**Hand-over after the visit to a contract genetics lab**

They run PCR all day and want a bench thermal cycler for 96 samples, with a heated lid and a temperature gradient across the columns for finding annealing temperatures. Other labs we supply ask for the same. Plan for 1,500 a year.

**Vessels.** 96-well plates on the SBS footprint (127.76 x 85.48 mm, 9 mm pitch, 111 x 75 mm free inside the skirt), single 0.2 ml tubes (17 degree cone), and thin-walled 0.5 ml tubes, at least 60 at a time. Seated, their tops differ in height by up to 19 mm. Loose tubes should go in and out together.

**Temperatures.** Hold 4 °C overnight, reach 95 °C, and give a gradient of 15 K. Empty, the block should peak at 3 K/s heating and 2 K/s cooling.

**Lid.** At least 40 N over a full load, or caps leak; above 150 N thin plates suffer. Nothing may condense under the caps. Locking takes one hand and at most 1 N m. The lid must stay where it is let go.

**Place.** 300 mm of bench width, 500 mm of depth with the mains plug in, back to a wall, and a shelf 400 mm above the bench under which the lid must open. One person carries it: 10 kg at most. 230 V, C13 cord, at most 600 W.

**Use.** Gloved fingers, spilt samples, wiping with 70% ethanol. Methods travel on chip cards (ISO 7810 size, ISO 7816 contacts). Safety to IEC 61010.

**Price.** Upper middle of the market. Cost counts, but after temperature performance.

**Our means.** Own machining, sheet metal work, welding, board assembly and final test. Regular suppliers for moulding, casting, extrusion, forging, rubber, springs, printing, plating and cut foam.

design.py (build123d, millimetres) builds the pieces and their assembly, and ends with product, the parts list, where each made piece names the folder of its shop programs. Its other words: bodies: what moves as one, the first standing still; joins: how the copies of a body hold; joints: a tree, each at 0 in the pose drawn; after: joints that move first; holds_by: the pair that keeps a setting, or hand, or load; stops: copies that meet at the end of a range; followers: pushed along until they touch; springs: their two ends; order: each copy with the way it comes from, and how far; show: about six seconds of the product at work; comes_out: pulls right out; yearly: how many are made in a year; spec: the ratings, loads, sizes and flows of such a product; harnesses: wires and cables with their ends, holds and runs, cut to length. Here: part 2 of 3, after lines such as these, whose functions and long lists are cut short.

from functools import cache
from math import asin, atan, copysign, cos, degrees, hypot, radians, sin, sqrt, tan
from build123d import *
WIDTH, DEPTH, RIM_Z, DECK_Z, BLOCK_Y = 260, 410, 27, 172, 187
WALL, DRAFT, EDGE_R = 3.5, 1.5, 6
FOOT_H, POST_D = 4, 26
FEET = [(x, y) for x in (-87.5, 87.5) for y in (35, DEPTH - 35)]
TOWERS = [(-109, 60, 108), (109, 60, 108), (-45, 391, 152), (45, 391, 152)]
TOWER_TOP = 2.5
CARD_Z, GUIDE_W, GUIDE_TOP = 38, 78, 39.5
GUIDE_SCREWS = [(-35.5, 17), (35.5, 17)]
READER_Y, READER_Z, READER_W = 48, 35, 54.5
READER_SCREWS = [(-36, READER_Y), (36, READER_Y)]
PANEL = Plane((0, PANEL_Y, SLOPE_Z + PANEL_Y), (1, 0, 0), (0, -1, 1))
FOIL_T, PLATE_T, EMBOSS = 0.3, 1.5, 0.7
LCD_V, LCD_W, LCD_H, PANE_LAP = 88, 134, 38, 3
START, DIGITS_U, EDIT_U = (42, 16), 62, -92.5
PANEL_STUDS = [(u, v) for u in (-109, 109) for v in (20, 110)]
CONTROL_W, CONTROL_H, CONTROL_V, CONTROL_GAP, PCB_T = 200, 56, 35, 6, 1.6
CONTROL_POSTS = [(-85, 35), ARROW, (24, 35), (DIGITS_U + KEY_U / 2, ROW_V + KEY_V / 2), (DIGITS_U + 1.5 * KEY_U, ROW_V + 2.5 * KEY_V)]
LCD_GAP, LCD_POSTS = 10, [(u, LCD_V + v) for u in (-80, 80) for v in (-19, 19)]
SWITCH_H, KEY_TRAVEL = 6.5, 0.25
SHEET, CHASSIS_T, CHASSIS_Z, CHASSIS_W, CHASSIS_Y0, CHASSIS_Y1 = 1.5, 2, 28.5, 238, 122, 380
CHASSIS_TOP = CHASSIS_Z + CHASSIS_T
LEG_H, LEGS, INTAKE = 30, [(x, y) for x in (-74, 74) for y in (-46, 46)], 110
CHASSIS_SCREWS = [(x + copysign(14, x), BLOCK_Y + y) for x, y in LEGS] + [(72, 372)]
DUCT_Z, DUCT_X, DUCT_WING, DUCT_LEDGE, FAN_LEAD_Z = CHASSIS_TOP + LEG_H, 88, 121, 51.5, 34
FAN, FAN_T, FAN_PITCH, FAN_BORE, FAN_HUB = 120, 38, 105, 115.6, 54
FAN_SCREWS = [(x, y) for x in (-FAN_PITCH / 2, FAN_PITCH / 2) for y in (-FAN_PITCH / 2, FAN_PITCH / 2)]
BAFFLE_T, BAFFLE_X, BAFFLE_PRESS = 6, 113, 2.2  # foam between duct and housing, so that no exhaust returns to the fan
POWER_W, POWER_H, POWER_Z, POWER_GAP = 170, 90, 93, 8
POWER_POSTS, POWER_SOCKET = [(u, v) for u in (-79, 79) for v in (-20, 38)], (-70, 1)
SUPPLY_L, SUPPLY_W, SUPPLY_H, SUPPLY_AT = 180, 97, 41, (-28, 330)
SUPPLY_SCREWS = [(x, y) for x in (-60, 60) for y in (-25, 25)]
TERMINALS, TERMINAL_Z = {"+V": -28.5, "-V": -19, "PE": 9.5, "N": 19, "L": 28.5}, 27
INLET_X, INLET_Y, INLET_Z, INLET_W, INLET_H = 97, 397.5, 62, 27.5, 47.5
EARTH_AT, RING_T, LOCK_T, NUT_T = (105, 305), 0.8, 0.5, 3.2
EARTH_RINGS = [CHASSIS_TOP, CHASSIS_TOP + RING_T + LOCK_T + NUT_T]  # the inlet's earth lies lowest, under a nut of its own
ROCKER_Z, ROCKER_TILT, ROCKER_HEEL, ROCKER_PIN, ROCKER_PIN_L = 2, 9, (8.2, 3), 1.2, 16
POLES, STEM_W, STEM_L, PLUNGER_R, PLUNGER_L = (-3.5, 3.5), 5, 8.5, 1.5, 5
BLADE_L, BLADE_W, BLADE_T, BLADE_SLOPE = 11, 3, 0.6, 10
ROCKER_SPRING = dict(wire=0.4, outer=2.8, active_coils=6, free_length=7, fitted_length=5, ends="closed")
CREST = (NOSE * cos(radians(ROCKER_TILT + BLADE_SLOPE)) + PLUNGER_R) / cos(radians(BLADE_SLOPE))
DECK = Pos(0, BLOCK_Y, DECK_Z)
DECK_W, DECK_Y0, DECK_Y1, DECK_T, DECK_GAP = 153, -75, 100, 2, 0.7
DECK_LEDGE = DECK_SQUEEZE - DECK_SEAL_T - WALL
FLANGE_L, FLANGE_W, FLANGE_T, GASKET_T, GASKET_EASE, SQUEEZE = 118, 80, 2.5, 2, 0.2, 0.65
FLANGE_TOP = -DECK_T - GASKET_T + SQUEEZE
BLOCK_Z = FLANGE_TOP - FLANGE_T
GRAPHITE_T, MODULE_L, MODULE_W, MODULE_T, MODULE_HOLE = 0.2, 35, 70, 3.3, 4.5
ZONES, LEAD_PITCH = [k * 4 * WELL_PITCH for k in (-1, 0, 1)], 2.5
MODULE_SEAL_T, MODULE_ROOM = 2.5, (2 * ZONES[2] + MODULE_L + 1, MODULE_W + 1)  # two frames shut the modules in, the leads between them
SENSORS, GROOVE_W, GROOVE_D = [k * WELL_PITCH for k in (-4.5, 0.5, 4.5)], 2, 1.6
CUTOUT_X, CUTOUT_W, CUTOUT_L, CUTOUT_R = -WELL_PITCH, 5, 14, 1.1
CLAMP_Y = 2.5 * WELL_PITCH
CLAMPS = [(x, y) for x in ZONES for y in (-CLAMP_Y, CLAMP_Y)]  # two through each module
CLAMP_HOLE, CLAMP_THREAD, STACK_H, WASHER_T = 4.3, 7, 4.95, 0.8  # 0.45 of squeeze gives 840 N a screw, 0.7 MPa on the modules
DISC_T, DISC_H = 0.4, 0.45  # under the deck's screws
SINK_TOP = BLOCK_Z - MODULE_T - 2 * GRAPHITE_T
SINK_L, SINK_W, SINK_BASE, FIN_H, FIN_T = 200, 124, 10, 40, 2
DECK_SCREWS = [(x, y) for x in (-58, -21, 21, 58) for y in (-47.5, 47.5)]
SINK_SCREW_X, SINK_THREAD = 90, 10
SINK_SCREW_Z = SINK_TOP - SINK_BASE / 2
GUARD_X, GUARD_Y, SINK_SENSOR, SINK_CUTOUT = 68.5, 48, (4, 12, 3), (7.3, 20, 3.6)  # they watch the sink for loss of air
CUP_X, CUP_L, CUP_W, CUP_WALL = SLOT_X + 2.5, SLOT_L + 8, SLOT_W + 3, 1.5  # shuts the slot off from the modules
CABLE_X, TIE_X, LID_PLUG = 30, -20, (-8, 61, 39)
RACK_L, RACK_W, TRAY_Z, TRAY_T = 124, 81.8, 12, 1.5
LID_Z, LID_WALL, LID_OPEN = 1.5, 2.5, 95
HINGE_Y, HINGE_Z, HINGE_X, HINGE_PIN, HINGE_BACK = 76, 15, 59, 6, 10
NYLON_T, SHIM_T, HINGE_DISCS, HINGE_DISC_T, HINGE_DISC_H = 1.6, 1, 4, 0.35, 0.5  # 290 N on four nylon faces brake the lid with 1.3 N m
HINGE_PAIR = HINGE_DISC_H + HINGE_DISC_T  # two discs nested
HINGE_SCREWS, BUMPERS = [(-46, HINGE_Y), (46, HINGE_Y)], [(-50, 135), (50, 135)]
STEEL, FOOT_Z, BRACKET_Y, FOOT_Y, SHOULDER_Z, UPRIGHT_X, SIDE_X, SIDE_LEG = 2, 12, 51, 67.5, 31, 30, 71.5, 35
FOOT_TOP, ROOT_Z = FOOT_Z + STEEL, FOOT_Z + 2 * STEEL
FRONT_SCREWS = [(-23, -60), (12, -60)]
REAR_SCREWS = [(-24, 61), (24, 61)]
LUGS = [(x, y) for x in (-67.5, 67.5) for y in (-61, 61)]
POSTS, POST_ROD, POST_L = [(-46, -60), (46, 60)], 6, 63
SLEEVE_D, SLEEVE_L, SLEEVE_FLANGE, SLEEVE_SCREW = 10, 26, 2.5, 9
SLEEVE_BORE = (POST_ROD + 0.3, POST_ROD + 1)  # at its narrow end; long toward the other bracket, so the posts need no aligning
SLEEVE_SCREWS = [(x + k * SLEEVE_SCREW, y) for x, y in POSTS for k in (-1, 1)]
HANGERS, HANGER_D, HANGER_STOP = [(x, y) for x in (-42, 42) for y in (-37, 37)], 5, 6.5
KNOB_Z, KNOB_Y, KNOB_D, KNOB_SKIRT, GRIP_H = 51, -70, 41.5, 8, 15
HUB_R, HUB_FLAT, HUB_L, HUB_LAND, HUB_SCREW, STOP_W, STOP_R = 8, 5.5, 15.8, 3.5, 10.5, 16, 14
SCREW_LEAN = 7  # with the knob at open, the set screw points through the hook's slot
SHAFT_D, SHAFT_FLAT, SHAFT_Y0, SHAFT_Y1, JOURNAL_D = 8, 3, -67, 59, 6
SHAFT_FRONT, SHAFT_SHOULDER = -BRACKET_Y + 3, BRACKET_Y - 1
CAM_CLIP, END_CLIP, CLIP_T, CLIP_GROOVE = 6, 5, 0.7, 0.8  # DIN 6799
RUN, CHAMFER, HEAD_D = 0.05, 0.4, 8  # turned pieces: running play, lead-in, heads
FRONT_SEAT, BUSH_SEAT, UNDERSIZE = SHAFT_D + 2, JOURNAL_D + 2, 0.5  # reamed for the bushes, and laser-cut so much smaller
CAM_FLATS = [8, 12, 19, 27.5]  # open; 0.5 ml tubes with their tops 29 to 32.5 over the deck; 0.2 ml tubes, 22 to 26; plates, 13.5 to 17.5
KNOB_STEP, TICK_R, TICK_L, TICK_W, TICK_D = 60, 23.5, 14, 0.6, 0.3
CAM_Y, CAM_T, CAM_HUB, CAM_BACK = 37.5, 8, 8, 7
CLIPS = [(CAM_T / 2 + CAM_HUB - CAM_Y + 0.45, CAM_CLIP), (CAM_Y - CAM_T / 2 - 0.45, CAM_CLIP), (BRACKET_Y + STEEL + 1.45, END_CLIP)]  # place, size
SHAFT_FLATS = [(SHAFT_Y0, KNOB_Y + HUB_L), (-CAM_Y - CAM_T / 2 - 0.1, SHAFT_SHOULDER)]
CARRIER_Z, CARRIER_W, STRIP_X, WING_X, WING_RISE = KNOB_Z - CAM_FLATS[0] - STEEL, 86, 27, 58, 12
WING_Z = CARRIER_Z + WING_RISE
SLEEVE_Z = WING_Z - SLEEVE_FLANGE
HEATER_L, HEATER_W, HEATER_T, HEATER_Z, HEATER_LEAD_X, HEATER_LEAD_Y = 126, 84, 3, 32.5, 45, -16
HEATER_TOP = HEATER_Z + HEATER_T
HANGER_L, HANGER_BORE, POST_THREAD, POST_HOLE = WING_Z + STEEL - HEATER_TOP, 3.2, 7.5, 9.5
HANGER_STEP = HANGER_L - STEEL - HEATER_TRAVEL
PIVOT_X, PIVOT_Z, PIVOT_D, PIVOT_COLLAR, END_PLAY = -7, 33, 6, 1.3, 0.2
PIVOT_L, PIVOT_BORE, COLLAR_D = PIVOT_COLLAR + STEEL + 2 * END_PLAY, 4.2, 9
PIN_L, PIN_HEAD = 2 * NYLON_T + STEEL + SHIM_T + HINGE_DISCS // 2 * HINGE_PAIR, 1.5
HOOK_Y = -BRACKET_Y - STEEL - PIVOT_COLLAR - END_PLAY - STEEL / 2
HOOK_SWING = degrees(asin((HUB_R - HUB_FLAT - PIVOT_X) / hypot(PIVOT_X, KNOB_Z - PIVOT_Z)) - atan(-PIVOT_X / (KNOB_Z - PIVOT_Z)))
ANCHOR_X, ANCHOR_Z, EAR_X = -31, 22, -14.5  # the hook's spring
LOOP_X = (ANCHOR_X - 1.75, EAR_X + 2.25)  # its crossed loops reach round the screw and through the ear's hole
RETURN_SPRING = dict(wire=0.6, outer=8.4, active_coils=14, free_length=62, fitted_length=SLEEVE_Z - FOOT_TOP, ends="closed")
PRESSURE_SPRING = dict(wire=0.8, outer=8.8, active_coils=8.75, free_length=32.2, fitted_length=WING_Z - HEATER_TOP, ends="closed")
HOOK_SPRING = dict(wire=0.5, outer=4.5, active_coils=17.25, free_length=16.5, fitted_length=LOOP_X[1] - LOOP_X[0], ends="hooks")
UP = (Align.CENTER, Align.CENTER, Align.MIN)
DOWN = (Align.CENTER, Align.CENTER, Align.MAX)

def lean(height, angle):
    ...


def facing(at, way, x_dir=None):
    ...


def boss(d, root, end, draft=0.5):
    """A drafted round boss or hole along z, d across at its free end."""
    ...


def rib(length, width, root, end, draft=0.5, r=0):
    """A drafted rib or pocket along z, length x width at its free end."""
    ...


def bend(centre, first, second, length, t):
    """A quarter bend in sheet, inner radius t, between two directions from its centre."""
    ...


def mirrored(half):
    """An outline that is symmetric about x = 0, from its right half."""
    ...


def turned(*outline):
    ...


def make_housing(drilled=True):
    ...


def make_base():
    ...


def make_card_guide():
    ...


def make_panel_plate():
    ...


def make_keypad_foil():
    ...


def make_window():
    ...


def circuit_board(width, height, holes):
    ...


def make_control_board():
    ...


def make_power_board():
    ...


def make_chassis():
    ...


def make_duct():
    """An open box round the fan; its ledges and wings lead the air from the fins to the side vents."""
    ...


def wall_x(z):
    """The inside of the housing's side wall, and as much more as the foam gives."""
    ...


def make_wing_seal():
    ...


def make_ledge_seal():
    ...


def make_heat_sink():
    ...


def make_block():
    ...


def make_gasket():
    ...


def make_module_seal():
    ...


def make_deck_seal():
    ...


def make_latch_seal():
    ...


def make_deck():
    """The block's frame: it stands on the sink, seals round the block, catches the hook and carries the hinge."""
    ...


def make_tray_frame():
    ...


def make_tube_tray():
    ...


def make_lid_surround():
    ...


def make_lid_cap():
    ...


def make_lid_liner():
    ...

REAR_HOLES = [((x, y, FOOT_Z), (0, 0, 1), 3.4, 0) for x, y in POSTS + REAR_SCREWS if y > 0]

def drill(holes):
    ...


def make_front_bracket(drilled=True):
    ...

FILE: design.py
def make_rear_bracket(drilled=True):
    t, half, root, ream = STEEL, 52, ROOT_Z, 0 if drilled else UNDERSIZE / 2
    with BuildPart() as bracket:
        with BuildSketch(Plane.XY.offset(FOOT_Z)):
            Polygon(*mirrored([(half, BRACKET_Y + 2 * t), (half, FOOT_Y)]), align=None)
            fillet(vertices().group_by(Axis.Y)[-1], 2)
            with Locations((TIE_X + 9, FOOT_Y)):  # a finger on the hinge's axis for the cable tie
                Rectangle(6, HINGE_Y + 2 - FOOT_Y, align=(Align.CENTER, Align.MIN))
            with Locations((TIE_X + 2, HINGE_Y)):
                Rectangle(14, 4)
        extrude(amount=t)
        add(bend((0, BRACKET_Y + 2 * t, root), (0, 0, -1), (0, -1, 0), 2 * half, t))
        with BuildSketch(Plane.XZ.offset(-BRACKET_Y)):
            Polygon(*mirrored([(half, root), (half, root + 1.5), (HINGE_X - t, root + 1.5), (HINGE_X - t, SHOULDER_Z), (UPRIGHT_X, SHOULDER_Z), (UPRIGHT_X, KNOB_Z + 10)]), align=None)
            fillet([v for v in vertices() if abs(v.X) < UPRIGHT_X + 1], 1.5)
            with Locations((0, KNOB_Z)):
                Circle(BUSH_SEAT / 2 - ream, mode=Mode.SUBTRACT)
            with Locations((UPRIGHT_X - 5.5, KNOB_Z + 2)):  # slot for a cable tie
                Rectangle(3, 6, mode=Mode.SUBTRACT)
        extrude(amount=-t)
        for s in (-1, 1):
            add(bend((s * (HINGE_X - t), BRACKET_Y + 2 * t, (root + 1.5 + SHOULDER_Z) / 2), (0, -1, 0), (s, 0, 0), SHOULDER_Z - root - 1.5, t))
            with BuildSketch(Plane.YZ.offset(s * (HINGE_X + t / 2))):
                Polygon((BRACKET_Y + 2 * t, root + 1.5), (FOOT_Y - 4, root + 1.5), (HINGE_Y - 5, HINGE_Z - 6), (HINGE_Y + 6, HINGE_Z - 6), (HINGE_Y + 6, HINGE_Z + 10), (HINGE_Y - 4, HINGE_Z + 10), (FOOT_Y - 4, SHOULDER_Z), (BRACKET_Y + 2 * t, SHOULDER_Z), align=None)
                fillet(vertices().group_by(Axis.X)[-1], 6)
                if drilled:
                    with Locations((HINGE_Y, HINGE_Z)):
                        Circle(HINGE_PIN / 2, mode=Mode.SUBTRACT)
            extrude(amount=t / 2, both=True)
        drill(REAR_HOLES if drilled else [])
    return bracket.part


def make_side_plate():
    """Two of them tie the brackets into one frame, which carries the clamping force from hook to hinge."""
    t, height, tangent = STEEL, SHOULDER_Z - ROOT_Z, BRACKET_Y - 2 * STEEL
    with BuildPart() as plate:
        Box(2 * tangent, height, t, align=UP)
        for s in (-1, 1):
            add(bend((s * tangent, 0, 2 * t), (0, 0, -1), (s, 0, 0), height, t))
            with Locations((s * (BRACKET_Y - t / 2), 0, 2 * t)):
                Box(t, height, SIDE_LEG - 2 * t, align=UP)
    return plate.part


def make_hinge_bracket():
    """About its screw; the slot lets it follow the width of the lid's arms."""
    t, r, outside = STEEL, 6, HINGE_X - NYLON_T - HINGE_SCREWS[1][0]
    with BuildPart() as bracket:
        with BuildSketch():
            Polygon((-8, -r), (outside - 2 * t, -r), (outside - 2 * t, r), (-8, r), align=None)
            fillet(vertices().group_by(Axis.X)[0], 2)
            SlotCenterToCenter(1.2, 4.5, mode=Mode.SUBTRACT)
        extrude(amount=t)
        add(bend((outside - 2 * t, 0, 2 * t), (0, 0, -1), (1, 0, 0), 2 * r, t))
        with BuildSketch(Plane.YZ.offset(outside - t)):
            Polygon(*mirrored([(r, 2 * t), (r, HINGE_Z)]), align=None)
            with Locations((0, HINGE_Z)):
                Circle(r)
                Circle(PIVOT_BORE / 2, mode=Mode.SUBTRACT)
        extrude(amount=t)
    return bracket.part


def make_carrier(drilled=True):
    """A hat: the cams press on its low middle; its wings hold the heater's springs, and pass over the pocket's wall to the posts."""
    t, half, root, (x, y) = STEEL, CARRIER_W / 2, STRIP_X + 3 * STEEL, POSTS[1]
    ear = 2 * x - WING_X
    with BuildPart() as carrier:
        Box(2 * STRIP_X, CARRIER_W, t, align=UP)
        for s in (-1, 1):
            add(bend((s * STRIP_X, 0, 2 * t), (0, 0, -1), (s, 0, 0), CARRIER_W, t))
            with Locations((s * (STRIP_X + 1.5 * t), 0, 2 * t)):
                Box(t, CARRIER_W, WING_RISE - 3 * t, align=UP)
            add(bend((s * root, 0, WING_RISE - t), (-s, 0, 0), (0, 0, 1), CARRIER_W, t))
            with BuildSketch(Plane((0, 0, WING_RISE), (s, 0, 0), (0, 0, 1))):
                Polygon((root, -half), (WING_X, -half), (WING_X, y + 5), (ear, y + 5), (ear, half), (root, half), align=None)
                fillet([v for v in vertices() if v.X > ear + 1 or v.Y > y], 2)
                with Locations((x, y + 5)):
                    SlotCenterToCenter(10, SLEEVE_D + 1, rotation=90, mode=Mode.SUBTRACT)
                with Locations((HEATER_LEAD_X, 0)):
                    RectangleRounded(11, 52, 4, mode=Mode.SUBTRACT)  # for the heater's leads
                with Locations(*HANGERS[2:]):
                    Circle(HANGER_D / 2 + 0.25, mode=Mode.SUBTRACT)
                with Locations(*SLEEVE_SCREWS[2:]):
                    Circle(1.5, mode=Mode.SUBTRACT if drilled else Mode.PRIVATE)  # M3
            extrude(amount=t)
    return carrier.part


def make_guide_sleeve():
    """Longer than the cams ever press off centre, so the carrier cannot cock."""
    with BuildPart() as sleeve:
        with BuildSketch():
            SlotOverall(2 * SLEEVE_SCREW + 6, SLEEVE_D + 1)
            with GridLocations(2 * SLEEVE_SCREW, 1, 2, 1):
                Circle(1.6, mode=Mode.SUBTRACT)
        extrude(amount=SLEEVE_FLANGE)
        add(boss(SLEEVE_D, SLEEVE_FLANGE, SLEEVE_L, 0.7))
        with BuildSketch(Plane.XY.offset(SLEEVE_L)):
            SlotOverall(SLEEVE_BORE[1], SLEEVE_BORE[0], rotation=90)
        extrude(amount=-SLEEVE_L, taper=-0.5, mode=Mode.SUBTRACT)
    return sleeve.part


def make_heater_plate(drilled=True):
    with BuildPart() as plate:
        with BuildSketch():
            RectangleRounded(HEATER_L, HEATER_W, 3)
            with Locations(*HANGERS):
                Circle(1.5, mode=Mode.SUBTRACT if drilled else Mode.PRIVATE)  # M3 clinch studs
        extrude(amount=HEATER_T)
    return plate.part


def make_hook(drilled=True):
    """About its pivot, drawn free; the toe lies level once the knob has swung it under the deck."""
    edge, toe, ear = -HUB_FLAT - PIVOT_X, -PIVOT_Z - DECK_T - 0.3, (EAR_X - PIVOT_X, ANCHOR_Z - PIVOT_Z)
    stem = [(-1.3, -20), (-1.3, toe - 4), (7.3, toe - 4), (7.3, toe - 0.7), (5.3, toe), (2.9, toe), (2.9, -20)]
    with BuildPart() as hook:
        with BuildSketch():
            stem = [Vector(p).rotate(Axis.Z, -HOOK_SWING) for p in stem]
            Polygon((edge, 25), (edge - 5, 25), (-6.5, 4), (ear[0], ear[1] + 3), (ear[0], ear[1] - 3), *stem, (6.5, -3), (6.5, 4), (edge, 8), align=None)
            fillet([v for v in vertices() if v.Y > -16], 1.5)
            with Locations((ear[0] + 3, ear[1])):
                Circle(1, mode=Mode.SUBTRACT)
            Circle(PIVOT_D / 2 - (0 if drilled else UNDERSIZE / 2), mode=Mode.SUBTRACT)
        extrude(amount=STEEL)
    return hook.part


def make_cam():
    """One flat for each setting; the carrier settles on it just past a high point. The last rise is steep while idle and gentle under load."""
    ends = [(high - low * cos(radians(KNOB_STEP))) / sin(radians(KNOB_STEP)) for low, high in zip(CAM_FLATS, CAM_FLATS[1:])]
    corners = [(0, -4), (0, ends[0]), (1, ends[1]), (2, 19), (3, -3), (3, CAM_BACK)]
    with BuildPart() as cam:
        with BuildSketch():
            outline = [Vector(along, -CAM_FLATS[k]).rotate(Axis.Z, k * KNOB_STEP) for k, along in corners]
            Polygon(*outline, (-CAM_BACK, -3), align=None)
            fillet(vertices(), 2)
        extrude(amount=CAM_T / 2, both=True)
        Cylinder(6.2, CAM_T / 2 + CAM_HUB, align=DOWN)
        with BuildSketch():
            Circle((SHAFT_D + 0.15) / 2)
            split(bisect_by=Plane.XZ.rotated((0, 0, -SCREW_LEAN)).offset(SHAFT_FLAT + 0.08), keep=Keep.BOTTOM)
        extrude(amount=CAM_T + CAM_HUB, both=True, mode=Mode.SUBTRACT)
        with BuildSketch():  # cored to an even wall
            Polygon((-4.5, 6.5), (5, 6.5), (6.6, -1), (4, -5.5), (7.8, -5.5), (15, 7), (5, 24), (2.5, 25), (-3.5, 25), align=None)
            fillet(vertices(), 1)
        extrude(amount=CAM_T / 2, both=True, mode=Mode.SUBTRACT)
    return cam.part


def knob_room():
    return boss(KNOB_D - 4.2, -KNOB_SKIRT, -LID_WALL, 1)


def make_knob():
    r, skin = KNOB_D / 2, LID_WALL
    with BuildPart() as knob:
        add(boss(KNOB_D - 0.2, -KNOB_SKIRT, 0, 0.7))
        for z, length, width in ((0, 38, 12), (2.5, 37.5, 8.5), (GRIP_H, 32, 6)):  # grip bar, blended into the face
            with BuildSketch(Plane.XY.offset(z)):
                RectangleRounded(length, width, 1.5)
        loft(ruled=True)
        add(knob_room(), mode=Mode.SUBTRACT)
        with Locations((STOP_W / 2 + 1, 0)):
            add(rib(2, 35, -skin, -KNOB_SKIRT))  # meets the stop at both ends of the turn
        add(boss(2 * (HUB_R + skin), -skin, -KNOB_SKIRT))
        add(boss(2 * HUB_R - 0.1, -KNOB_SKIRT, -skin), mode=Mode.SUBTRACT)  # the hub's knurl bites into it
        with BuildSketch(Plane.XZ):  # pointer
            Polygon((-r, 1), (2.3 - r, 1), (-15.4, GRIP_H - 0.5), (-12, GRIP_H - 0.5), (-12, GRIP_H), (-r, GRIP_H), align=None)
        extrude(amount=0.5, both=True, mode=Mode.SUBTRACT)
        for x, length in ((0, 14), (-12.2, 2.6), (12.2, 2.6)):  # cored grip
            with Locations((x, 0)):
                add(rib(length, 2.4, -skin, GRIP_H - skin, 1), mode=Mode.SUBTRACT)
    return knob.part


def make_knob_hub():
    """Knurled where the knob covers it; its end, with the flat, is the hook's cam"""
    with BuildPart() as hub:
        add(Pos(0, 0, -HUB_L) * tube(2 * HUB_R, SHAFT_D, HUB_L - LID_WALL))
        with Locations((-HUB_FLAT, 0, -HUB_L)):
            Box(HUB_R, 2 * HUB_R, HUB_LAND, align=(Align.MAX, Align.CENTER, Align.MIN), mode=Mode.SUBTRACT)
        with Locations(Rot(0, 0, -SCREW_LEAN) * facing((0, 0, -HUB_SCREW), (0, -1, 0))):
            Cylinder(2, HUB_R, align=UP, mode=Mode.SUBTRACT)  # M4
    return hub.part


def make_shaft():
    r, front, rear = SHAFT_D / 2, (SHAFT_D - RUN) / 2, (JOURNAL_D - RUN) / 2
    with BuildPart() as shaft:
        add(turned((0, SHAFT_Y0), (front - CHAMFER, SHAFT_Y0), (front, SHAFT_Y0 + CHAMFER), (front, SHAFT_FRONT), (r, SHAFT_FRONT), (r, SHAFT_SHOULDER), (rear, SHAFT_SHOULDER), (rear, SHAFT_Y1 - CHAMFER), (rear - CHAMFER, SHAFT_Y1), (0, SHAFT_Y1)))
        for z, d in CLIPS:
            add(Pos(0, 0, z - CLIP_GROOVE / 2) * tube(SHAFT_D, d - RUN, CLIP_GROOVE), mode=Mode.SUBTRACT)
        for z0, z1 in SHAFT_FLATS:
            with Locations((-SHAFT_FLAT, 0, z0)):
                Box(2, SHAFT_D, z1 - z0, align=(Align.MAX, Align.CENTER, Align.MIN), mode=Mode.SUBTRACT)
    return shaft.part


def make_guide_post():
    r = POST_ROD / 2
    return turned((1.5, 0), (r, 0), (r, POST_L - CHAMFER), (r - CHAMFER, POST_L), (0, POST_L), (0, POST_HOLE + 0.75), (1.25, POST_HOLE), (1.25, POST_THREAD), (1.5, POST_THREAD))  # M3


def make_hanger():
    """Its shoulder meets the carrier before the spring is solid."""
    r = HANGER_BORE / 2
    return turned((r, 0), (HANGER_STOP / 2, 0), (HANGER_STOP / 2, HANGER_STEP), (HANGER_D / 2, HANGER_STEP), (HANGER_D / 2, HANGER_L), (r, HANGER_L))


def make_pivot_bush():
    r, bore = (PIVOT_D - RUN) / 2, PIVOT_BORE / 2
    return turned((bore, 0), (COLLAR_D / 2, 0), (COLLAR_D / 2, PIVOT_COLLAR), (r, PIVOT_COLLAR), (r, PIVOT_L), (bore, PIVOT_L))


def make_hinge_pin():
    """Screwed tight against the hinge bracket; its length sets the disc springs."""
    r, bore = (HINGE_PIN - RUN) / 2, PIVOT_BORE / 2
    return turned((bore, 0), (r, 0), (r, PIN_L), (HEAD_D / 2, PIN_L), (HEAD_D / 2, PIN_L + PIN_HEAD), (bore, PIN_L + PIN_HEAD))


def tube(outer, bore, length):
    return turned((bore / 2, 0), (outer / 2, 0), (outer / 2, length), (bore / 2, length))


def make_spring(sizes):
    return tube(sizes["outer"], sizes["outer"] - 2 * sizes["wire"], sizes["fitted_length"])


# ---------------------------------------------------------------- bought units
# Supply, inlet, display, reader, heater, sensors and modules have the outlines and fixings of their kind, not of one maker's type
def slab(length, width, height):
    with BuildPart() as part:
        Box(length, width, height, align=UP)
    return part.part


def module_layer(t):
    with BuildPart() as layer:
        Box(MODULE_L, MODULE_W, t, align=UP)
        with GridLocations(1, 2 * CLAMP_Y, 1, 2):
            Hole(MODULE_HOLE / 2)
    return layer.part


def make_module():
    with BuildPart() as module:
        add(module_layer(MODULE_T))
        with Locations(*[facing((s * LEAD_PITCH / 2, MODULE_W / 2, MODULE_T / 2), (0, 1, 0)) for s in (-1, 1)]):
            Cylinder(0.5, (FLANGE_W - MODULE_W) / 2, align=UP)  # its leads, as far as the seals grip them
    return module.part


def make_fan_frame():
    """The inlet face lies on z = 0; the leads leave toward +x."""
    with BuildPart() as frame:
        with BuildSketch(Plane.XY, Plane.XY.offset(FAN_T - 5)):
            RectangleRounded(FAN, FAN, 6)
        extrude(amount=5)
        Cylinder(FAN / 2 - 0.2, FAN_T, align=UP)
        Cylinder(FAN_BORE / 2, FAN_T, align=UP, mode=Mode.SUBTRACT)
        with Locations((0, 0, FAN_T)):
            Cylinder(FAN_HUB / 2, 4.5, align=DOWN)
            Box(FAN - 3, 4.6, 4.5, align=DOWN)
            Box(4.6, FAN - 3, 4.5, align=DOWN)
        with Locations(*FAN_SCREWS):
            Cylinder(2.15, FAN_T, align=UP, mode=Mode.SUBTRACT)
    return frame.part


def make_fan_rotor():
    height = FAN_T - 5.4
    with BuildPart() as rotor:
        with PolarLocations(FAN_HUB / 2 + 13, 5), Locations(Location((0, 0, 0.5 + height / 2), (40, 0, 0))):
            Box(36, 44, 1.5)
        Cylinder(FAN_BORE / 2 - 1.5, FAN_T, align=UP, mode=Mode.INTERSECT)
        with Locations((0, 0, 0.5)):
            Cylinder(FAN_HUB / 2, height, align=UP)
    return rotor.part


def make_supply():
    end = SUPPLY_L / 2
    with BuildPart() as supply:
        Box(SUPPLY_L, SUPPLY_W, SUPPLY_H, align=UP)
        with Locations((end, 0, TERMINAL_Z)):
            Box(30, SUPPLY_W, SUPPLY_H, align=UP, mode=Mode.SUBTRACT)
        with Locations((end - 7.5, 0, TERMINAL_Z)), GridLocations(1, 9.5, 1, 8):
            Box(15, 1.5, 8, align=UP)
        with Locations((-10, 0, SUPPLY_H)), GridLocations(10, 1, 14, 1):
            Box(4, 70, 1, align=DOWN, mode=Mode.SUBTRACT)
        with Locations(*SUPPLY_SCREWS):
            Cylinder(2, 5.5, align=UP, mode=Mode.SUBTRACT)
    return supply.part


INLET_TABS, ROCKER_Y = {"L": (-7, 14), "N": (7, 14), "PE": (0, -15.5)}, 14


def make_inlet():
    stop = Vector(ROCKER_HEEL).rotate(Axis.Z, ROCKER_TILT).Y
    with BuildPart() as inlet:
        Box(31, 51.5, 3, align=UP)
        with BuildSketch():
            RectangleRounded(INLET_W - 0.4, INLET_H - 0.4, 2)
        extrude(amount=-24)
        with BuildSketch(Plane.XY.offset(3)):  # IEC 60320 C14, earth pin down
            with Locations((0, -13.5)):
                Polygon(*mirrored([(7.3, -8.3), (12.3, -3.3), (12.3, 8.3)]), align=None)
        extrude(amount=-16.5, mode=Mode.SUBTRACT)
        with Locations((-7, -11.5, -14), (7, -11.5, -14), (0, -15.5, -13.5)):
            Box(2, 4, 15, align=UP)
        with Locations(*[(x, y, -24) for x, y in INLET_TABS.values()]):
            Box(0.8, 4.8, 8, align=DOWN)
        with Locations((0, ROCKER_Y, ROCKER_Z)):
            Box(19.2, 13, 2 * stop, mode=Mode.SUBTRACT)  # the rocker's heels land on this well's floor
            Box(BLADE_L + 0.1, 13, CREST + lean(BLADE_L / 2, BLADE_SLOPE) + BLADE_T, align=DOWN, mode=Mode.SUBTRACT)
            Cylinder((ROCKER_PIN + RUN) / 2, ROCKER_PIN_L + 2 * END_PLAY, rotation=(90, 0, 0), mode=Mode.SUBTRACT)
        with BuildSketch(Plane.XY.offset(3)):  # fuse drawer
            Rectangle(24, 8)
            Rectangle(23, 7, mode=Mode.SUBTRACT)
        extrude(amount=-1.5, mode=Mode.SUBTRACT)
        with BuildSketch(Plane.XZ):  # snaps
            Polygon(*mirrored([(INLET_W / 2 - 0.5, -CHASSIS_T - 7), (INLET_W / 2 + 0.7, -CHASSIS_T - 0.1)]), align=None)
        extrude(amount=4, both=True)
    return inlet.part


def make_rocker():
    heel, depth = ROCKER_HEEL
    with BuildPart() as rocker:
        with BuildSketch(Plane.XZ):
            Polygon((8.8, 3.2), (0, 1.8), (-8.8, 3.2), (-heel, -depth), (heel, -depth), align=None)
            Rectangle(STEM_W, STEM_L, align=(Align.CENTER, Align.MAX))
        extrude(amount=6.3, both=True)
        Cylinder(ROCKER_PIN / 2, ROCKER_PIN_L, rotation=(90, 0, 0))
        with Locations(*[(0, y) for y in POLES]):
            Cylinder(PLUNGER_R + RUN, STEM_L, align=DOWN, mode=Mode.SUBTRACT)
    return rocker.part


def make_rocker_plunger():
    with BuildPart() as plunger:
        with BuildSketch(Plane.XZ):
            Rectangle(PLUNGER_R, PLUNGER_L - PLUNGER_R, align=(Align.MIN, Align.MAX))
            with Locations((0, PLUNGER_R - PLUNGER_L)):
                Circle(PLUNGER_R)
            split(bisect_by=Plane.YZ)
        revolve(axis=Axis.Z)
    return plunger.part


def make_contact_blade():
    """About its crest."""
    half, drop = BLADE_L / 2, lean(BLADE_L / 2, BLADE_SLOPE)
    with BuildPart() as blade:
        with BuildSketch(Plane.XZ):
            Polygon((0, 0), (0, -BLADE_T), (half, -drop - BLADE_T), (half, -drop), align=None)
            mirror(about=Plane.YZ)
            with Locations((0, -BLADE_T)):
                Rectangle(BLADE_T, drop, align=(Align.CENTER, Align.MAX))  # the terminal that it rests on
        extrude(amount=BLADE_W / 2, both=True)
    return blade.part


def make_display():
    with BuildPart() as display:
        add(circuit_board(170, 52, [(u, v - LCD_V) for u, v in LCD_POSTS]))
        Box(146, 46, PCB_T + 8, align=UP)
        with Locations((0, 0, PCB_T + 6)):
            Box(LCD_W + 4, LCD_H + 4, 2, align=UP, mode=Mode.SUBTRACT)
        Box(18, 4.5, 6, align=DOWN)  # socket
    return display.part


def make_card_reader():
    with BuildPart() as reader:
        Box(80, 10, 2, align=UP)
        Box(62, 48, 7, align=UP)
        with Locations((0, -4, CARD_Z - READER_Z)):
            Box(READER_W, 48, 1.2, mode=Mode.SUBTRACT)  # ISO 7816 chip card
        with BuildSketch(Plane.XZ.offset(24)), Locations((0, CARD_Z - READER_Z)):
            Rectangle(READER_W + 1, 2.2)
        extrude(amount=-0.5, taper=45, mode=Mode.SUBTRACT)
        with Locations((0, 18, 7)):
            Box(10, 4.5, 6, align=UP)  # socket
        with Locations(*[(x, 0) for x, _ in READER_SCREWS]):
            Cylinder(1.9, 5, mode=Mode.SUBTRACT)
    return reader.part


def make_heater_foil():
    with BuildPart() as foil:
        Box(HEATER_L - 8, 64, 0.3, align=UP)
        with Locations((HEATER_LEAD_X, HEATER_LEAD_Y - 5)):
            Box(12, 10, 4, align=UP)  # patch over the sensor, the fuse and the leads' ends
    return foil.part


def make_switch():
    with BuildPart() as switch:
        Box(6, 6, 3.5, align=UP)
        with Locations((0, 0, 2)):
            Cylinder(1.8, 1.5, align=UP, mode=Mode.SUBTRACT)
    return switch.part


# ---------------------------------------------------------------- standard parts
def screw(d, length, head_d, head_h, drive="cross", point=0.12):
    crown = head_d / 2 - (0.1 if head_h >= d else 0.6) * head_h
    with BuildPart() as part:
        add(turned((0, -length), (d / 2 - min(point, 0.4) * d, -length), (d / 2, point * d - length), (d / 2, 0), (head_d / 2, 0), (head_d / 2, head_h / 2), (crown, head_h), (0, head_h)))
        with BuildSketch(Plane.XY.offset(head_h)):
            RegularPolygon(0.35 * d, 6) if drive == "hex" else [Rectangle(0.9 * d, 0.2 * d, rotation=a) for a in (0, 90)]
        extrude(amount=-head_h / 2, mode=Mode.SUBTRACT)
    return part.part


def tapping(d, length):
    return screw(d, length, 1.9 * d, 0.83 * d, point=0.8)


def make_set_screw():
    with BuildPart() as part:
        add(turned((0, 0), (2, 0), (2, -4.5), (1.5, -5), (0, -5)))
        with BuildSketch():
            RegularPolygon(1, 6, major_radius=False)
        extrude(amount=-2, mode=Mode.SUBTRACT)
    return part.part


def clinch_nut(bore, shank, body, height):
    return turned((bore / 2, -0.9), (shank / 2, -0.9), (shank / 2, 0), (body / 2, 0), (body / 2, height), (bore / 2, height))


def disc_spring(outer, bore, t, height):
    return turned((outer / 2, 0), (outer / 2, t), (bore / 2, height), (bore / 2, height - t))


def hexagon(flats, height, bore):
    with BuildPart() as part:
        with BuildSketch():
            RegularPolygon(flats / 2, 6, major_radius=False)
            Circle(bore / 2, mode=Mode.SUBTRACT)
        extrude(amount=height)
    return part.part


def make_leg():
    with BuildPart() as leg:
        Cylinder(4.13, LEG_H, align=UP)
        chamfer(leg.edges().filter_by(GeomType.CIRCLE), 0.56)
        with BuildSketch():
            RegularPolygon(3.5, 6, major_radius=False, rotation=30)
        extrude(amount=LEG_H, mode=Mode.INTERSECT)
        with Locations((0, 0, LEG_H)):
            Cylinder(2, 8, align=DOWN, mode=Mode.SUBTRACT)  # M4
        add(turned((0, 0), (1.55, 0), (1.55, -1.05), (2, -1.05), (2, -7.58), (1.58, -8), (0, -8)))
    return leg.part


def e_clip(groove, outside):
    with BuildPart() as clip:
        add(tube(outside, groove, CLIP_T))
        Box(outside, 0.8 * groove, 2, align=(Align.MIN, Align.CENTER, Align.CENTER), mode=Mode.SUBTRACT)
    return clip.part


def flanged_bush(bore, length, flange):
    r = bore / 2 + 0.025  # E10 once pressed in
    return turned((r, 1 - length), (bore / 2 + 1, 1 - length), (bore / 2 + 1, 0), (flange / 2, 0), (flange / 2, 1), (r, 1))


def grommet(hole, bore, panel):
    r = hole / 2
    return turned((bore / 2, 2), (bore / 2, -panel - 2), (r + 2, -panel - 2), (r + 2, -panel), (r, -panel), (r, 0), (r + 2, 0), (r + 2, 2))


def rubber_foot(d, height):
    return turned((0, 0), (0, -height), (0.42 * d, -height), (d / 2, 0))


def many(name, count, first=1):
    return [f"{name}-{k}" for k in range(first, first + count)]


def on_deck(x, y, z):
    return [x, BLOCK_Y + y, DECK_Z + z]


def on_panel(u, v, n):
    return list(PANEL.from_local_coords((u, v, n)))


def on_rocker(y, depth):
    return list((ROCKER * Pos(0, y, -depth)).position)


FLIP, FRONT, BACK = Rot(180, 0, 0), (0, -1, 0), (0, 1, 0)
INLET = facing((INLET_X, INLET_Y, INLET_Z), BACK, (-1, 0, 0))
ROCKER = INLET * Location((0, ROCKER_Y, ROCKER_Z), (0, -ROCKER_TILT, 0))
POWER = facing((0, BLOCK_Y + SINK_W / 2 + POWER_GAP, POWER_Z), BACK, (-1, 0, 0))

if __name__ == "__main__":
    panel, duct, fan = PANEL.location, Pos(0, BLOCK_Y, DUCT_Z), Pos(0, BLOCK_Y, DUCT_Z + SHEET)
    supply, control = Pos(*SUPPLY_AT, CHASSIS_TOP), -FOIL_T - CONTROL_GAP
    m3x6, m3x8, m3_washer, m3_nut = screw(3, 6, 5.6, 2.4), screw(3, 8, 5.6, 2.4), tube(7, 3.2, 0.5), hexagon(5.5, 2.4, 3)
    m4x6, m4x8, m4x10, m4x16, m4x25 = screw(4, 6, 8, 3.1), screw(4, 8, 7.6, 2.2, "hex"), screw(4, 10, 8, 3.1), screw(4, 16, 7, 4, "hex"), screw(4, 25, 7, 4, "hex")
    lug_screw, liner_screw, base_screw, case_screw, fan_screw = tapping(2.9, 13), tapping(2.9, 9.5), tapping(3.5, 9.5), tapping(4.2, 16), tapping(4.8, 9.5)
    clinch, disc = clinch_nut(4, 5.4, 7.9, 2), disc_spring(8, 4.2, DISC_T, DISC_H)
    insert, stud = turned((2, 0), (2, -6), (2.5, -6), (2.5, 0)), boss(3, 0, 8, 0)
    under_sink, knob = DECK * Pos(0, 0, SINK_TOP - SINK_BASE), DECK * facing((0, KNOB_Y, KNOB_Z), FRONT, (1, 0, 0))
    foot, bumper, graphite = rubber_foot(24, FOOT_H), rubber_foot(12, HINGE_Z - HINGE_BACK), module_layer(GRAPHITE_T)
    post, hanger, cam, pin, sleeve = make_guide_post(), make_hanger(), make_cam(), make_hinge_pin(), make_guide_sleeve()
    hinges, brake = [DECK * facing((s * HINGE_X, HINGE_Y, HINGE_Z), (s, 0, 0)) for s in (-1, 1)], disc_spring(12.5, 6.2, HINGE_DISC_T, HINGE_DISC_H)
    brakes = [Pos(0, 0, STEEL + NYLON_T + SHIM_T + k // 2 * HINGE_PAIR + k % 2 * HINGE_DISC_T) * (brake if k // 2 % 2 else Pos(0, 0, HINGE_DISC_H) * FLIP * brake) for k in range(HINGE_DISCS)]
    seal_z = (BLOCK_Z - SINK_TOP) / 4  # foam is drawn as cut, about the middle of its room
    assembly = Compound(children=[
        make_base(),  # Base-1
        make_housing(),  # Housing-1
        *[Pos(x, y, FOOT_H) * foot for x, y in FEET],  # Foot
        *[Pos(x, y, z - TOWER_TOP) * FLIP * case_screw for x, y, z in TOWERS],  # Case screw
        *[DECK * Pos(x, y) * FLIP * bumper for x, y in BUMPERS],  # Bumper
        make_card_guide(),  # Card guide-1
        Pos(0, READER_Y, READER_Z) * make_card_reader(),  # Card reader-1
        *[Pos(x, y, z) * base_screw for places, z in ((CHASSIS_SCREWS, CHASSIS_TOP), (GUIDE_SCREWS, GUIDE_TOP), (READER_SCREWS, READER_Z + 2)) for x, y in places],  # Base screw
        panel * Pos(0, 0, -FOIL_T - PLATE_T) * make_panel_plate(),  # Panel plate-1
        panel * Pos(0, 0, -FOIL_T) * make_keypad_foil(),  # Keypad foil-1
        panel * Pos(0, LCD_V, -FOIL_T - PLATE_T) * make_window(),  # Window-1
        *[panel * Pos(u, v, -FOIL_T) * FLIP * stud for u, v in PANEL_STUDS],  # Stud
        *[panel * Pos(u, v, -WALL) * FLIP * m3_washer for u, v in PANEL_STUDS],  # Panel washer
        *[panel * Pos(u, v, -WALL - 0.5) * FLIP * m3_nut for u, v in PANEL_STUDS],  # Panel nut
        *[panel * Pos(u, v, -FOIL_T) * FLIP * tube(4.2, 3, CONTROL_GAP) for u, v in CONTROL_POSTS],  # Control standoff
        *[panel * Pos(u, v, -FOIL_T) * FLIP * tube(4.2, 3, LCD_GAP) for u, v in LCD_POSTS],  # Display standoff
        panel * Pos(0, CONTROL_V, control - PCB_T) * make_control_board(),  # Control board-1
        panel * Pos(*START, control) * make_switch(),  # Start switch-1
        panel * Pos(*START, control + 2 + KEY_TRAVEL) * boss(3.5, 0, SWITCH_H - 2 - KEY_TRAVEL, 0),  # Start plunger-1
        panel * Pos(0, LCD_V, -FOIL_T - LCD_GAP - PCB_T) * make_display(),  # Display-1
        panel * Pos(0, LCD_V, -FOIL_T - LCD_GAP + 6) * slab(LCD_W + 4, LCD_H + 4, 2),  # Display glass-1
        *[panel * Pos(u, v, -FOIL_T - gap - PCB_T) * FLIP * m3x6 for places, gap in ((CONTROL_POSTS, CONTROL_GAP), (LCD_POSTS, LCD_GAP)) for u, v in places],  # Board screw
        Pos(0, 0, CHASSIS_Z) * make_chassis(),  # Chassis-1
        *[Pos(x, BLOCK_Y + y, CHASSIS_Z) * FLIP * clinch for x, y in LEGS],  # Clinch nut
        Pos(*EARTH_AT, CHASSIS_Z) * boss(4, 0, 12, 0),  # Earth stud-1
        *[Pos(*EARTH_AT, z + RING_T) * tube(8, 4.3, LOCK_T) for z in EARTH_RINGS],  # Lock washer
        *[Pos(*EARTH_AT, z + RING_T + LOCK_T) * hexagon(7, NUT_T, 4) for z in EARTH_RINGS],  # Earth nut
        supply * make_supply(),  # Supply-1
        *[supply * Pos(x, y, -CHASSIS_T) * FLIP * m4x6 for x, y in SUPPLY_SCREWS],  # Chassis screw
        INLET * make_inlet(),  # Inlet-1
        ROCKER * make_rocker(),  # Rocker-1
        *[ROCKER * Pos(0, y) * FLIP * make_spring(ROCKER_SPRING) for y in POLES],  # Rocker spring
        *[ROCKER * Pos(0, y, -ROCKER_SPRING["fitted_length"]) * make_rocker_plunger() for y in POLES],  # Rocker plunger
        *[INLET * Pos(0, ROCKER_Y + y, ROCKER_Z - CREST) * make_contact_blade() for y in POLES],  # Contact blade
        *[Pos(x, BLOCK_Y + y, CHASSIS_TOP) * make_leg() for x, y in LEGS],  # Leg
        duct * make_duct(),  # Duct-1
        *[facing((0, BLOCK_Y + y * (SINK_W / 2 + SHEET + BAFFLE_T / 2) + x * BAFFLE_T / 2, 0), (0, -x, 0), (x, 0, 0)) * make_wing_seal() for x in (-1, 1) for y in (-1, 1)],  # Wing seal
        *[duct * Pos(s * (BAFFLE_X + wall_x(DUCT_Z + DUCT_LEDGE)) / 2, 0, DUCT_LEDGE) * make_ledge_seal() for s in (-1, 1)],  # Ledge seal
        *[fan * Pos(x, y) * m4x6 for x, y in LEGS],  # Chassis screw
        fan * make_fan_frame(),  # Fan frame-1
        fan * make_fan_rotor(),  # Fan rotor-1
        *[duct * Pos(x, y) * FLIP * fan_screw for x, y in FAN_SCREWS],  # Fan screw
        duct * facing((DUCT_X + SHEET, 0, FAN_LEAD_Z), (1, 0, 0)) * grommet(12, 8, SHEET),  # Fan grommet-1
        *[POWER * Pos(u, v, -POWER_GAP) * tube(4.2, 3, POWER_GAP) for u, v in POWER_POSTS],  # Power standoff
        POWER * make_power_board(),  # Power board-1

        *[POWER * Pos(u, v, PCB_T) * m3x6 for u, v in POWER_POSTS],  # Board screw
        DECK * Pos(0, 0, SINK_TOP) * make_heat_sink(),  # Heat sink-1
        *[DECK * facing((x, s * (SINK_W / 2 + SHEET), SINK_SCREW_Z), (0, s, 0)) * m4x10 for s in (-1, 1) for x in (-SINK_SCREW_X, SINK_SCREW_X)],  # Sink screw
        *[DECK * Pos(x, 0, z) * graphite for z in (SINK_TOP, BLOCK_Z - GRAPHITE_T) for x in ZONES],  # Graphite foil
        *[DECK * Pos(x, 0, SINK_TOP + GRAPHITE_T) * make_module() for x in ZONES],  # Peltier module
        *[DECK * Pos(0, 0, SINK_TOP + k * seal_z - MODULE_SEAL_T / 2) * make_module_seal() for k in (1, 3)],  # Module seal
        DECK * Pos(GUARD_X, GUARD_Y - SINK_SENSOR[1] / 2, SINK_TOP) * slab(*SINK_SENSOR),  # Sink sensor-1
        DECK * Pos(-GUARD_X, GUARD_Y - SINK_CUTOUT[1] / 2, SINK_TOP) * slab(*SINK_CUTOUT),  # Sink cut-out-1
        DECK * make_block(),  # Block-1
        *[DECK * Pos(x, FLANGE_W / 4, BLOCK_Z + 0.1) * slab(GROOVE_W - 0.2, FLANGE_W / 2, GROOVE_D - 0.1) for x in SENSORS],  # Block sensor
        DECK * Pos(CUTOUT_X, (FLANGE_W - CUTOUT_L) / 2, BLOCK_Z + 0.1) * slab(CUTOUT_W - 0.4, CUTOUT_L, GROOVE_D - 0.1),  # Block cut-out-1
        DECK * Pos(0, 0, FLANGE_TOP - SQUEEZE / 2) * make_gasket(),  # Gasket-1
        DECK * Pos(CUP_X, HOOK_Y, SINK_TOP) * make_latch_seal(),  # Latch seal-1
        DECK * make_deck(),  # Deck-1
        DECK * Pos(0, (DECK_Y0 + DECK_Y1) / 2, DECK_LEDGE) * make_deck_seal(),  # Deck seal-1
        *[DECK * Pos(x, y, SINK_TOP) * FLIP * insert for x, y in DECK_SCREWS],  # Insert
        *[DECK * Pos(x, y) * insert for x, y in HINGE_SCREWS],  # Insert
        *[under_sink * Pos(x, y) * FLIP * tube(9, 4.3, WASHER_T) for x, y in CLAMPS],  # Clamp washer
        *[under_sink * Pos(x, y, -WASHER_T) * FLIP * tube(8, 4.2, STACK_H) for x, y in CLAMPS],  # Spring stack
        *[under_sink * Pos(x, y, -WASHER_T - STACK_H) * FLIP * m4x25 for x, y in CLAMPS],  # Clamp screw
        *[under_sink * Pos(x, y) * FLIP * disc for x, y in DECK_SCREWS],  # Disc spring
        *[under_sink * Pos(x, y, -DISC_H) * FLIP * m4x16 for x, y in DECK_SCREWS],  # Deck screw
        DECK * Pos(CABLE_X, HINGE_Y) * grommet(8, 3.2, DECK_T),  # Lid grommet-1
        DECK * make_tray_frame(),  # Tray frame-1
        DECK * Pos(0, 0, TRAY_Z) * make_tube_tray(),  # Tube tray-1
        *[DECK * Pos(x, y) * Rot(0, 0, 180 * (x < 0)) * make_hinge_bracket() for x, y in HINGE_SCREWS],  # Hinge bracket
        *[DECK * Pos(x, y, STEEL) * m4x8 for x, y in HINGE_SCREWS],  # Button screw
        *[hinge * Pos(0, 0, -NYLON_T) * pin for hinge in hinges],  # Hinge pin
        *[hinge * Pos(0, 0, z) * tube(12, 6.4, NYLON_T) for z in (-NYLON_T, STEEL) for hinge in hinges],  # Friction washer
        *[hinge * Pos(0, 0, STEEL + NYLON_T) * tube(12, 6, SHIM_T) for hinge in hinges],  # Shim
        *[hinge * spring for spring in brakes for hinge in hinges],  # Hinge spring
        *[hinge * Pos(0, 0, PIN_L + PIN_HEAD - NYLON_T) * screw(4, 16, 7.6, 2.2, "hex") for hinge in hinges],  # Hinge screw
        *[hinge * Pos(0, 0, -NYLON_T - STEEL) * FLIP * hexagon(7, NUT_T, 4) for hinge in hinges],  # Hinge nut
        DECK * make_lid_liner(),  # Lid liner-1
        DECK * make_lid_surround(),  # Lid surround-1
        DECK * make_lid_cap(),  # Lid cap-1
        DECK * make_front_bracket(),  # Front bracket-1
        DECK * make_rear_bracket(),  # Rear bracket-1
        *[DECK * facing((s * SIDE_X, 0, (ROOT_Z + SHOULDER_Z) / 2), (-s, 0, 0), BACK) * make_side_plate() for s in (-1, 1)],  # Side plate
        *[DECK * Pos(x, y, FOOT_TOP + LID_WALL) * lug_screw for x, y in LUGS],  # Lug screw
        *[DECK * Pos(x, y, FOOT_TOP) * liner_screw for x, y in REAR_SCREWS],  # Liner screw
        *[DECK * Pos(x, y, FOOT_TOP) * clinch_nut(3, 4.2, 6.3, 1.5) for x, y in FRONT_SCREWS],  # Bracket nut
        *[DECK * Pos(x, y, FOOT_Z - 3) * FLIP * m3x8 for x, y in FRONT_SCREWS],  # Bracket screw
        *[DECK * Pos(x, y, FOOT_TOP) * post for x, y in POSTS],  # Guide post
        *[DECK * Pos(x, y, FOOT_Z) * FLIP * m3x8 for x, y in POSTS],  # Post screw
        *[DECK * Pos(x, y, FOOT_TOP) * make_spring(RETURN_SPRING) for x, y in POSTS],  # Return spring
        DECK * Pos(0, 0, CARRIER_Z) * make_carrier(),  # Carrier-1
        *[DECK * Pos(x, y, SLEEVE_Z) * sleeve for x, y in POSTS],  # Guide sleeve
        *[DECK * Pos(x, y, SLEEVE_Z) * FLIP * m3x6 for x, y in SLEEVE_SCREWS],  # Sleeve screw
        DECK * facing((0, BRACKET_Y + STEEL, KNOB_Z), BACK) * flanged_bush(JOURNAL_D, 4, 12),  # Bush-1
        DECK * facing((0, -BRACKET_Y - STEEL, KNOB_Z), FRONT) * flanged_bush(SHAFT_D, 5.5, 15),  # Front bush-1
        DECK * Pos(0, 0, HEATER_Z) * make_heater_plate(),  # Heater plate-1
        DECK * Pos(0, 0, HEATER_TOP) * make_heater_foil(),  # Heater foil-1
        *[DECK * Pos(x, y, HEATER_TOP) * make_spring(PRESSURE_SPRING) for x, y in HANGERS],  # Pressure spring
        *[DECK * Pos(x, y, HEATER_TOP) * hanger for x, y in HANGERS],  # Hanger
        *[DECK * Pos(x, y, HEATER_Z) * boss(3, 0, 30, 0) for x, y in HANGERS],  # Hanger stud
        *[DECK * Pos(x, y, WING_Z + STEEL) * m3_washer for x, y in HANGERS],  # Hanger washer
        *[DECK * Pos(x, y, WING_Z + STEEL + 0.5) * m3_nut for x, y in HANGERS],  # Hanger nut
        DECK * facing((0, 0, KNOB_Z), BACK, (0, 0, 1)) * Rot(0, 0, SCREW_LEAN) * make_shaft(),  # Shaft-1
        *[DECK * facing((0, y, KNOB_Z), FRONT, (1, 0, 0)) * cam for y in (-CAM_Y, CAM_Y)],  # Cam
        *[DECK * facing((0, y - CLIP_T / 2, KNOB_Z), BACK, (0, 0, -1)) * e_clip(d, 12) for y, d in CLIPS[:2]],  # Cam clip
        DECK * facing((0, CLIPS[2][0] - CLIP_T / 2, KNOB_Z), BACK, (0, 0, -1)) * e_clip(END_CLIP, 11),  # Shaft clip-1
        knob * make_knob(),  # Knob-1
        knob * make_knob_hub(),  # Knob hub-1
        knob * Rot(0, 0, -SCREW_LEAN) * facing((0, -HUB_R, -HUB_SCREW), (0, -1, 0)) * make_set_screw(),  # Set screw-1
        DECK * facing((PIVOT_X, HOOK_Y + STEEL / 2, PIVOT_Z), FRONT, (1, 0, 0)) * make_hook(),  # Hook-1
        DECK * facing((PIVOT_X, -BRACKET_Y - STEEL, PIVOT_Z), FRONT) * make_pivot_bush(),  # Pivot bush-1
        DECK * facing((PIVOT_X, HOOK_Y - STEEL / 2 - END_PLAY, PIVOT_Z), FRONT) * m4x8,  # Button screw-3
        DECK * facing((PIVOT_X, -BRACKET_Y, PIVOT_Z), BACK) * clinch,  # Clinch nut-5
        DECK * facing((ANCHOR_X, HOOK_Y - 3, ANCHOR_Z), FRONT) * screw(3, 10, 5.6, 2.4),  # Anchor screw-1
        DECK * facing((ANCHOR_X, -BRACKET_Y, ANCHOR_Z), BACK) * m3_nut,  # Anchor nut-1
        DECK * facing((LOOP_X[0], HOOK_Y, ANCHOR_Z), (1, 0, 0)) * make_spring(HOOK_SPRING),  # Hook spring-1
    ])


def made(folder, material, finish, **more):
    return {"folder": folder, "material": material, "finish": finish, **more}


def bought(name, finish=None, material=None, grams=None, **more):
    return {key: value for key, value in dict(bought=name, finish=finish, material=material, grams=grams, **more).items() if value is not None}


def thread(d, pitch, start, end, male=False):
    return {"male": male, "d": d, "pitch": pitch, "from": list(start), "to": list(end)}


def put(copies, way=(0, 0, 1), travel=40, **more):
    return {"put": [copies] if isinstance(copies, str) else copies, "from": list(way), "travel": travel, **more}


def hinge_steps(k, side):
    """The pin is threaded with its springs and washer, and goes through the lid's arm."""
    out, inward = (side, 0, 0), (-side, 0, 0)
    stack = [*[f"Hinge spring-{k + 2 * n}" for n in reversed(range(HINGE_DISCS))], f"Shim-{k}", f"Friction washer-{k + 2}"]
    return [
        {"group": f"pin {k}", "steps": [put(f"Hinge pin-{k}"), *[put(copy, inward, 15) for copy in stack]]}, put(f"@pin {k}", out, 15),
        put(f"Friction washer-{k}", inward, 10), put(f"Hinge bracket-{k}", BACK), put(f"Hinge screw-{k}", out, 25), put(f"Hinge nut-{k}", inward, 8)]


def act(name, joint, start, end, grip, at, by, curve, source="worked"):
    return {"act": name, "joint": joint, "from": start, "to": end, "grip": grip, "at": list(at), "hold": "Base-1", "by": by, "curve": curve, "source": source}


def joined(copies, to, how):
    return [[copy, to, how] for copy in copies]


GREY, BLACK, SHELL, BRACKET_STEEL = "#d3d4d0 plastic", "black plastic", "PC-ABS V0", "structural steel S355"
ABOVE, BELOW, RIGHT, OUTWARD, INWARD = (0, 0, 1), (0, 0, -1), (1, 0, 0), tuple(PANEL.z_dir), tuple(-PANEL.z_dir)
FAN_NAME, INLET_NAME = "axial fan 120 x 120 x 38, 24 V 7 W, 185 m3/h", "IEC C14 inlet with two-pole rocker switch, 6 N, and two fuses T 5 A, prewired, 250 V, snap-in"
DISPLAY_NAME, SWITCH_NAME = "graphic LCD module 240 x 64, lit, 5 V 0.6 W", "tactile switch 6 x 6 x 6.5, surface mount, 2.5 N"
LID = ["Lid liner-1", "Lid surround-1", "Lid cap-1", "Front bracket-1", "Rear bracket-1", "Bush-1", "Front bush-1", "Pivot bush-1", "Button screw-3", "Clinch nut-5", "Anchor screw-1", "Anchor nut-1", "Hook spring-1"]
LID += many("Side plate", 2) + many("Lug screw", 4) + many("Liner screw", 2) + many("Bracket screw", 2) + many("Bracket nut", 2) + many("Guide post", 2) + many("Post screw", 2) + many("Return spring", 2)
ON_SINK = [*many("Graphite foil", 3), "Latch seal-1", "Sink sensor-1", "Sink cut-out-1"]
TOGGLE = [*many("Rocker spring", 2), *many("Rocker plunger", 2), *many("Contact blade", 2)]
CLICKS = [[f"Rocker plunger-{k}", f"Contact blade-{k}"] for k in (1, 2)]
USUAL = "estimated from usual values"
TURN = KNOB_STEP * (len(CAM_FLATS) - 1)
KNOB_GRIP = on_deck(12, KNOB_Y - 10, KNOB_Z)
CLAMP_FORCES = [*many("Return spring", 2), *many("Pressure spring", 4), "Hook spring-1", "grease on the cams"]
LID_BRAKE = many("Hinge spring", 2 * HINGE_DISCS) + many("Friction washer", 4)


def end(on, by, at, out, **more):
    return {"on": on, "by": by, "at": list(at), "out": list(out), **more}


def socket(board, number):
    return {"board": f"{board} board-1", "ref": f"J{number}"}


def terminals(*names):
    pins = {name: [SUPPLY_AT[0] + SUPPLY_L / 2 - 7.5, SUPPLY_AT[1] + TERMINALS[name], CHASSIS_TOP + TERMINAL_Z] for name in names}
    return end("Supply-1", "fork", [sum(c) / len(pins) for c in zip(*pins.values())], RIGHT, row=ABOVE, pins=pins)


def tabs(*names):
    pins = {name: [INLET_X - INLET_TABS[name][0], INLET_Y - 26, INLET_Z + INLET_TABS[name][1]] for name in names}
    return end("Inlet-1", "spade 4.8", [sum(c) / len(pins) for c in zip(*pins.values())], FRONT, pins=pins)


def harness(name, a, b, way, wires, after="Sink screw-4", holds=None, cover=None):
    """From end a to end b; wires: net, pin at a, pin at b, size and colour, amps."""
    run = {"via": ["a", *way, "b"], "cover": cover} if cover else ["a", *way, "b"]
    return {"name": name, "after": after, "ends": {"a": a, "b": b}, "holds": holds or {}, "runs": [run], "wires": [[net, f"a.{i}", f"b.{j}", *rest] for net, i, j, *rest in wires]}


def straight(nets, size, amps):
    """Pin 1 to pin 1, and so on."""
    return [(net, k, k, f"{size} {colour}", amps) for k, (net, colour) in enumerate(zip(nets, COLOURS), 1)]


def block_leads(name, number, copy, x, z, pitch, wires, y=FLANGE_W / 2, length=55, **keyed):
    """Laid before the deck goes over them, plugged once the sink is on the duct."""
    plug = {**socket("Power", number), "after": "Sink screw-4", **keyed}
    return harness(name, plug, end(copy, "lead", on_deck(x, y, z), BACK, row=RIGHT, pitch=pitch), [length], wires, "Clamp screw-6")


def lid_plug(mates, out, **more):
    return end("Rear bracket-1", "JST SM 4", on_deck(*LID_PLUG), out, row=BACK, mates=mates, **more)


COLOURS, EARTH_WIRE = ["red", "black", "white", "yellow", "green", "blue", "violet", "grey"], "0.75 mm2 green-yellow"
LID_WIRES = [*straight(["+24V_LID", "HEATER"], "AWG24 silicone", 2.1), ("NTC4", 3, 3, "AWG24 silicone white", 0.01), ("AGND", 4, 4, "AWG24 silicone yellow", 0.01)]
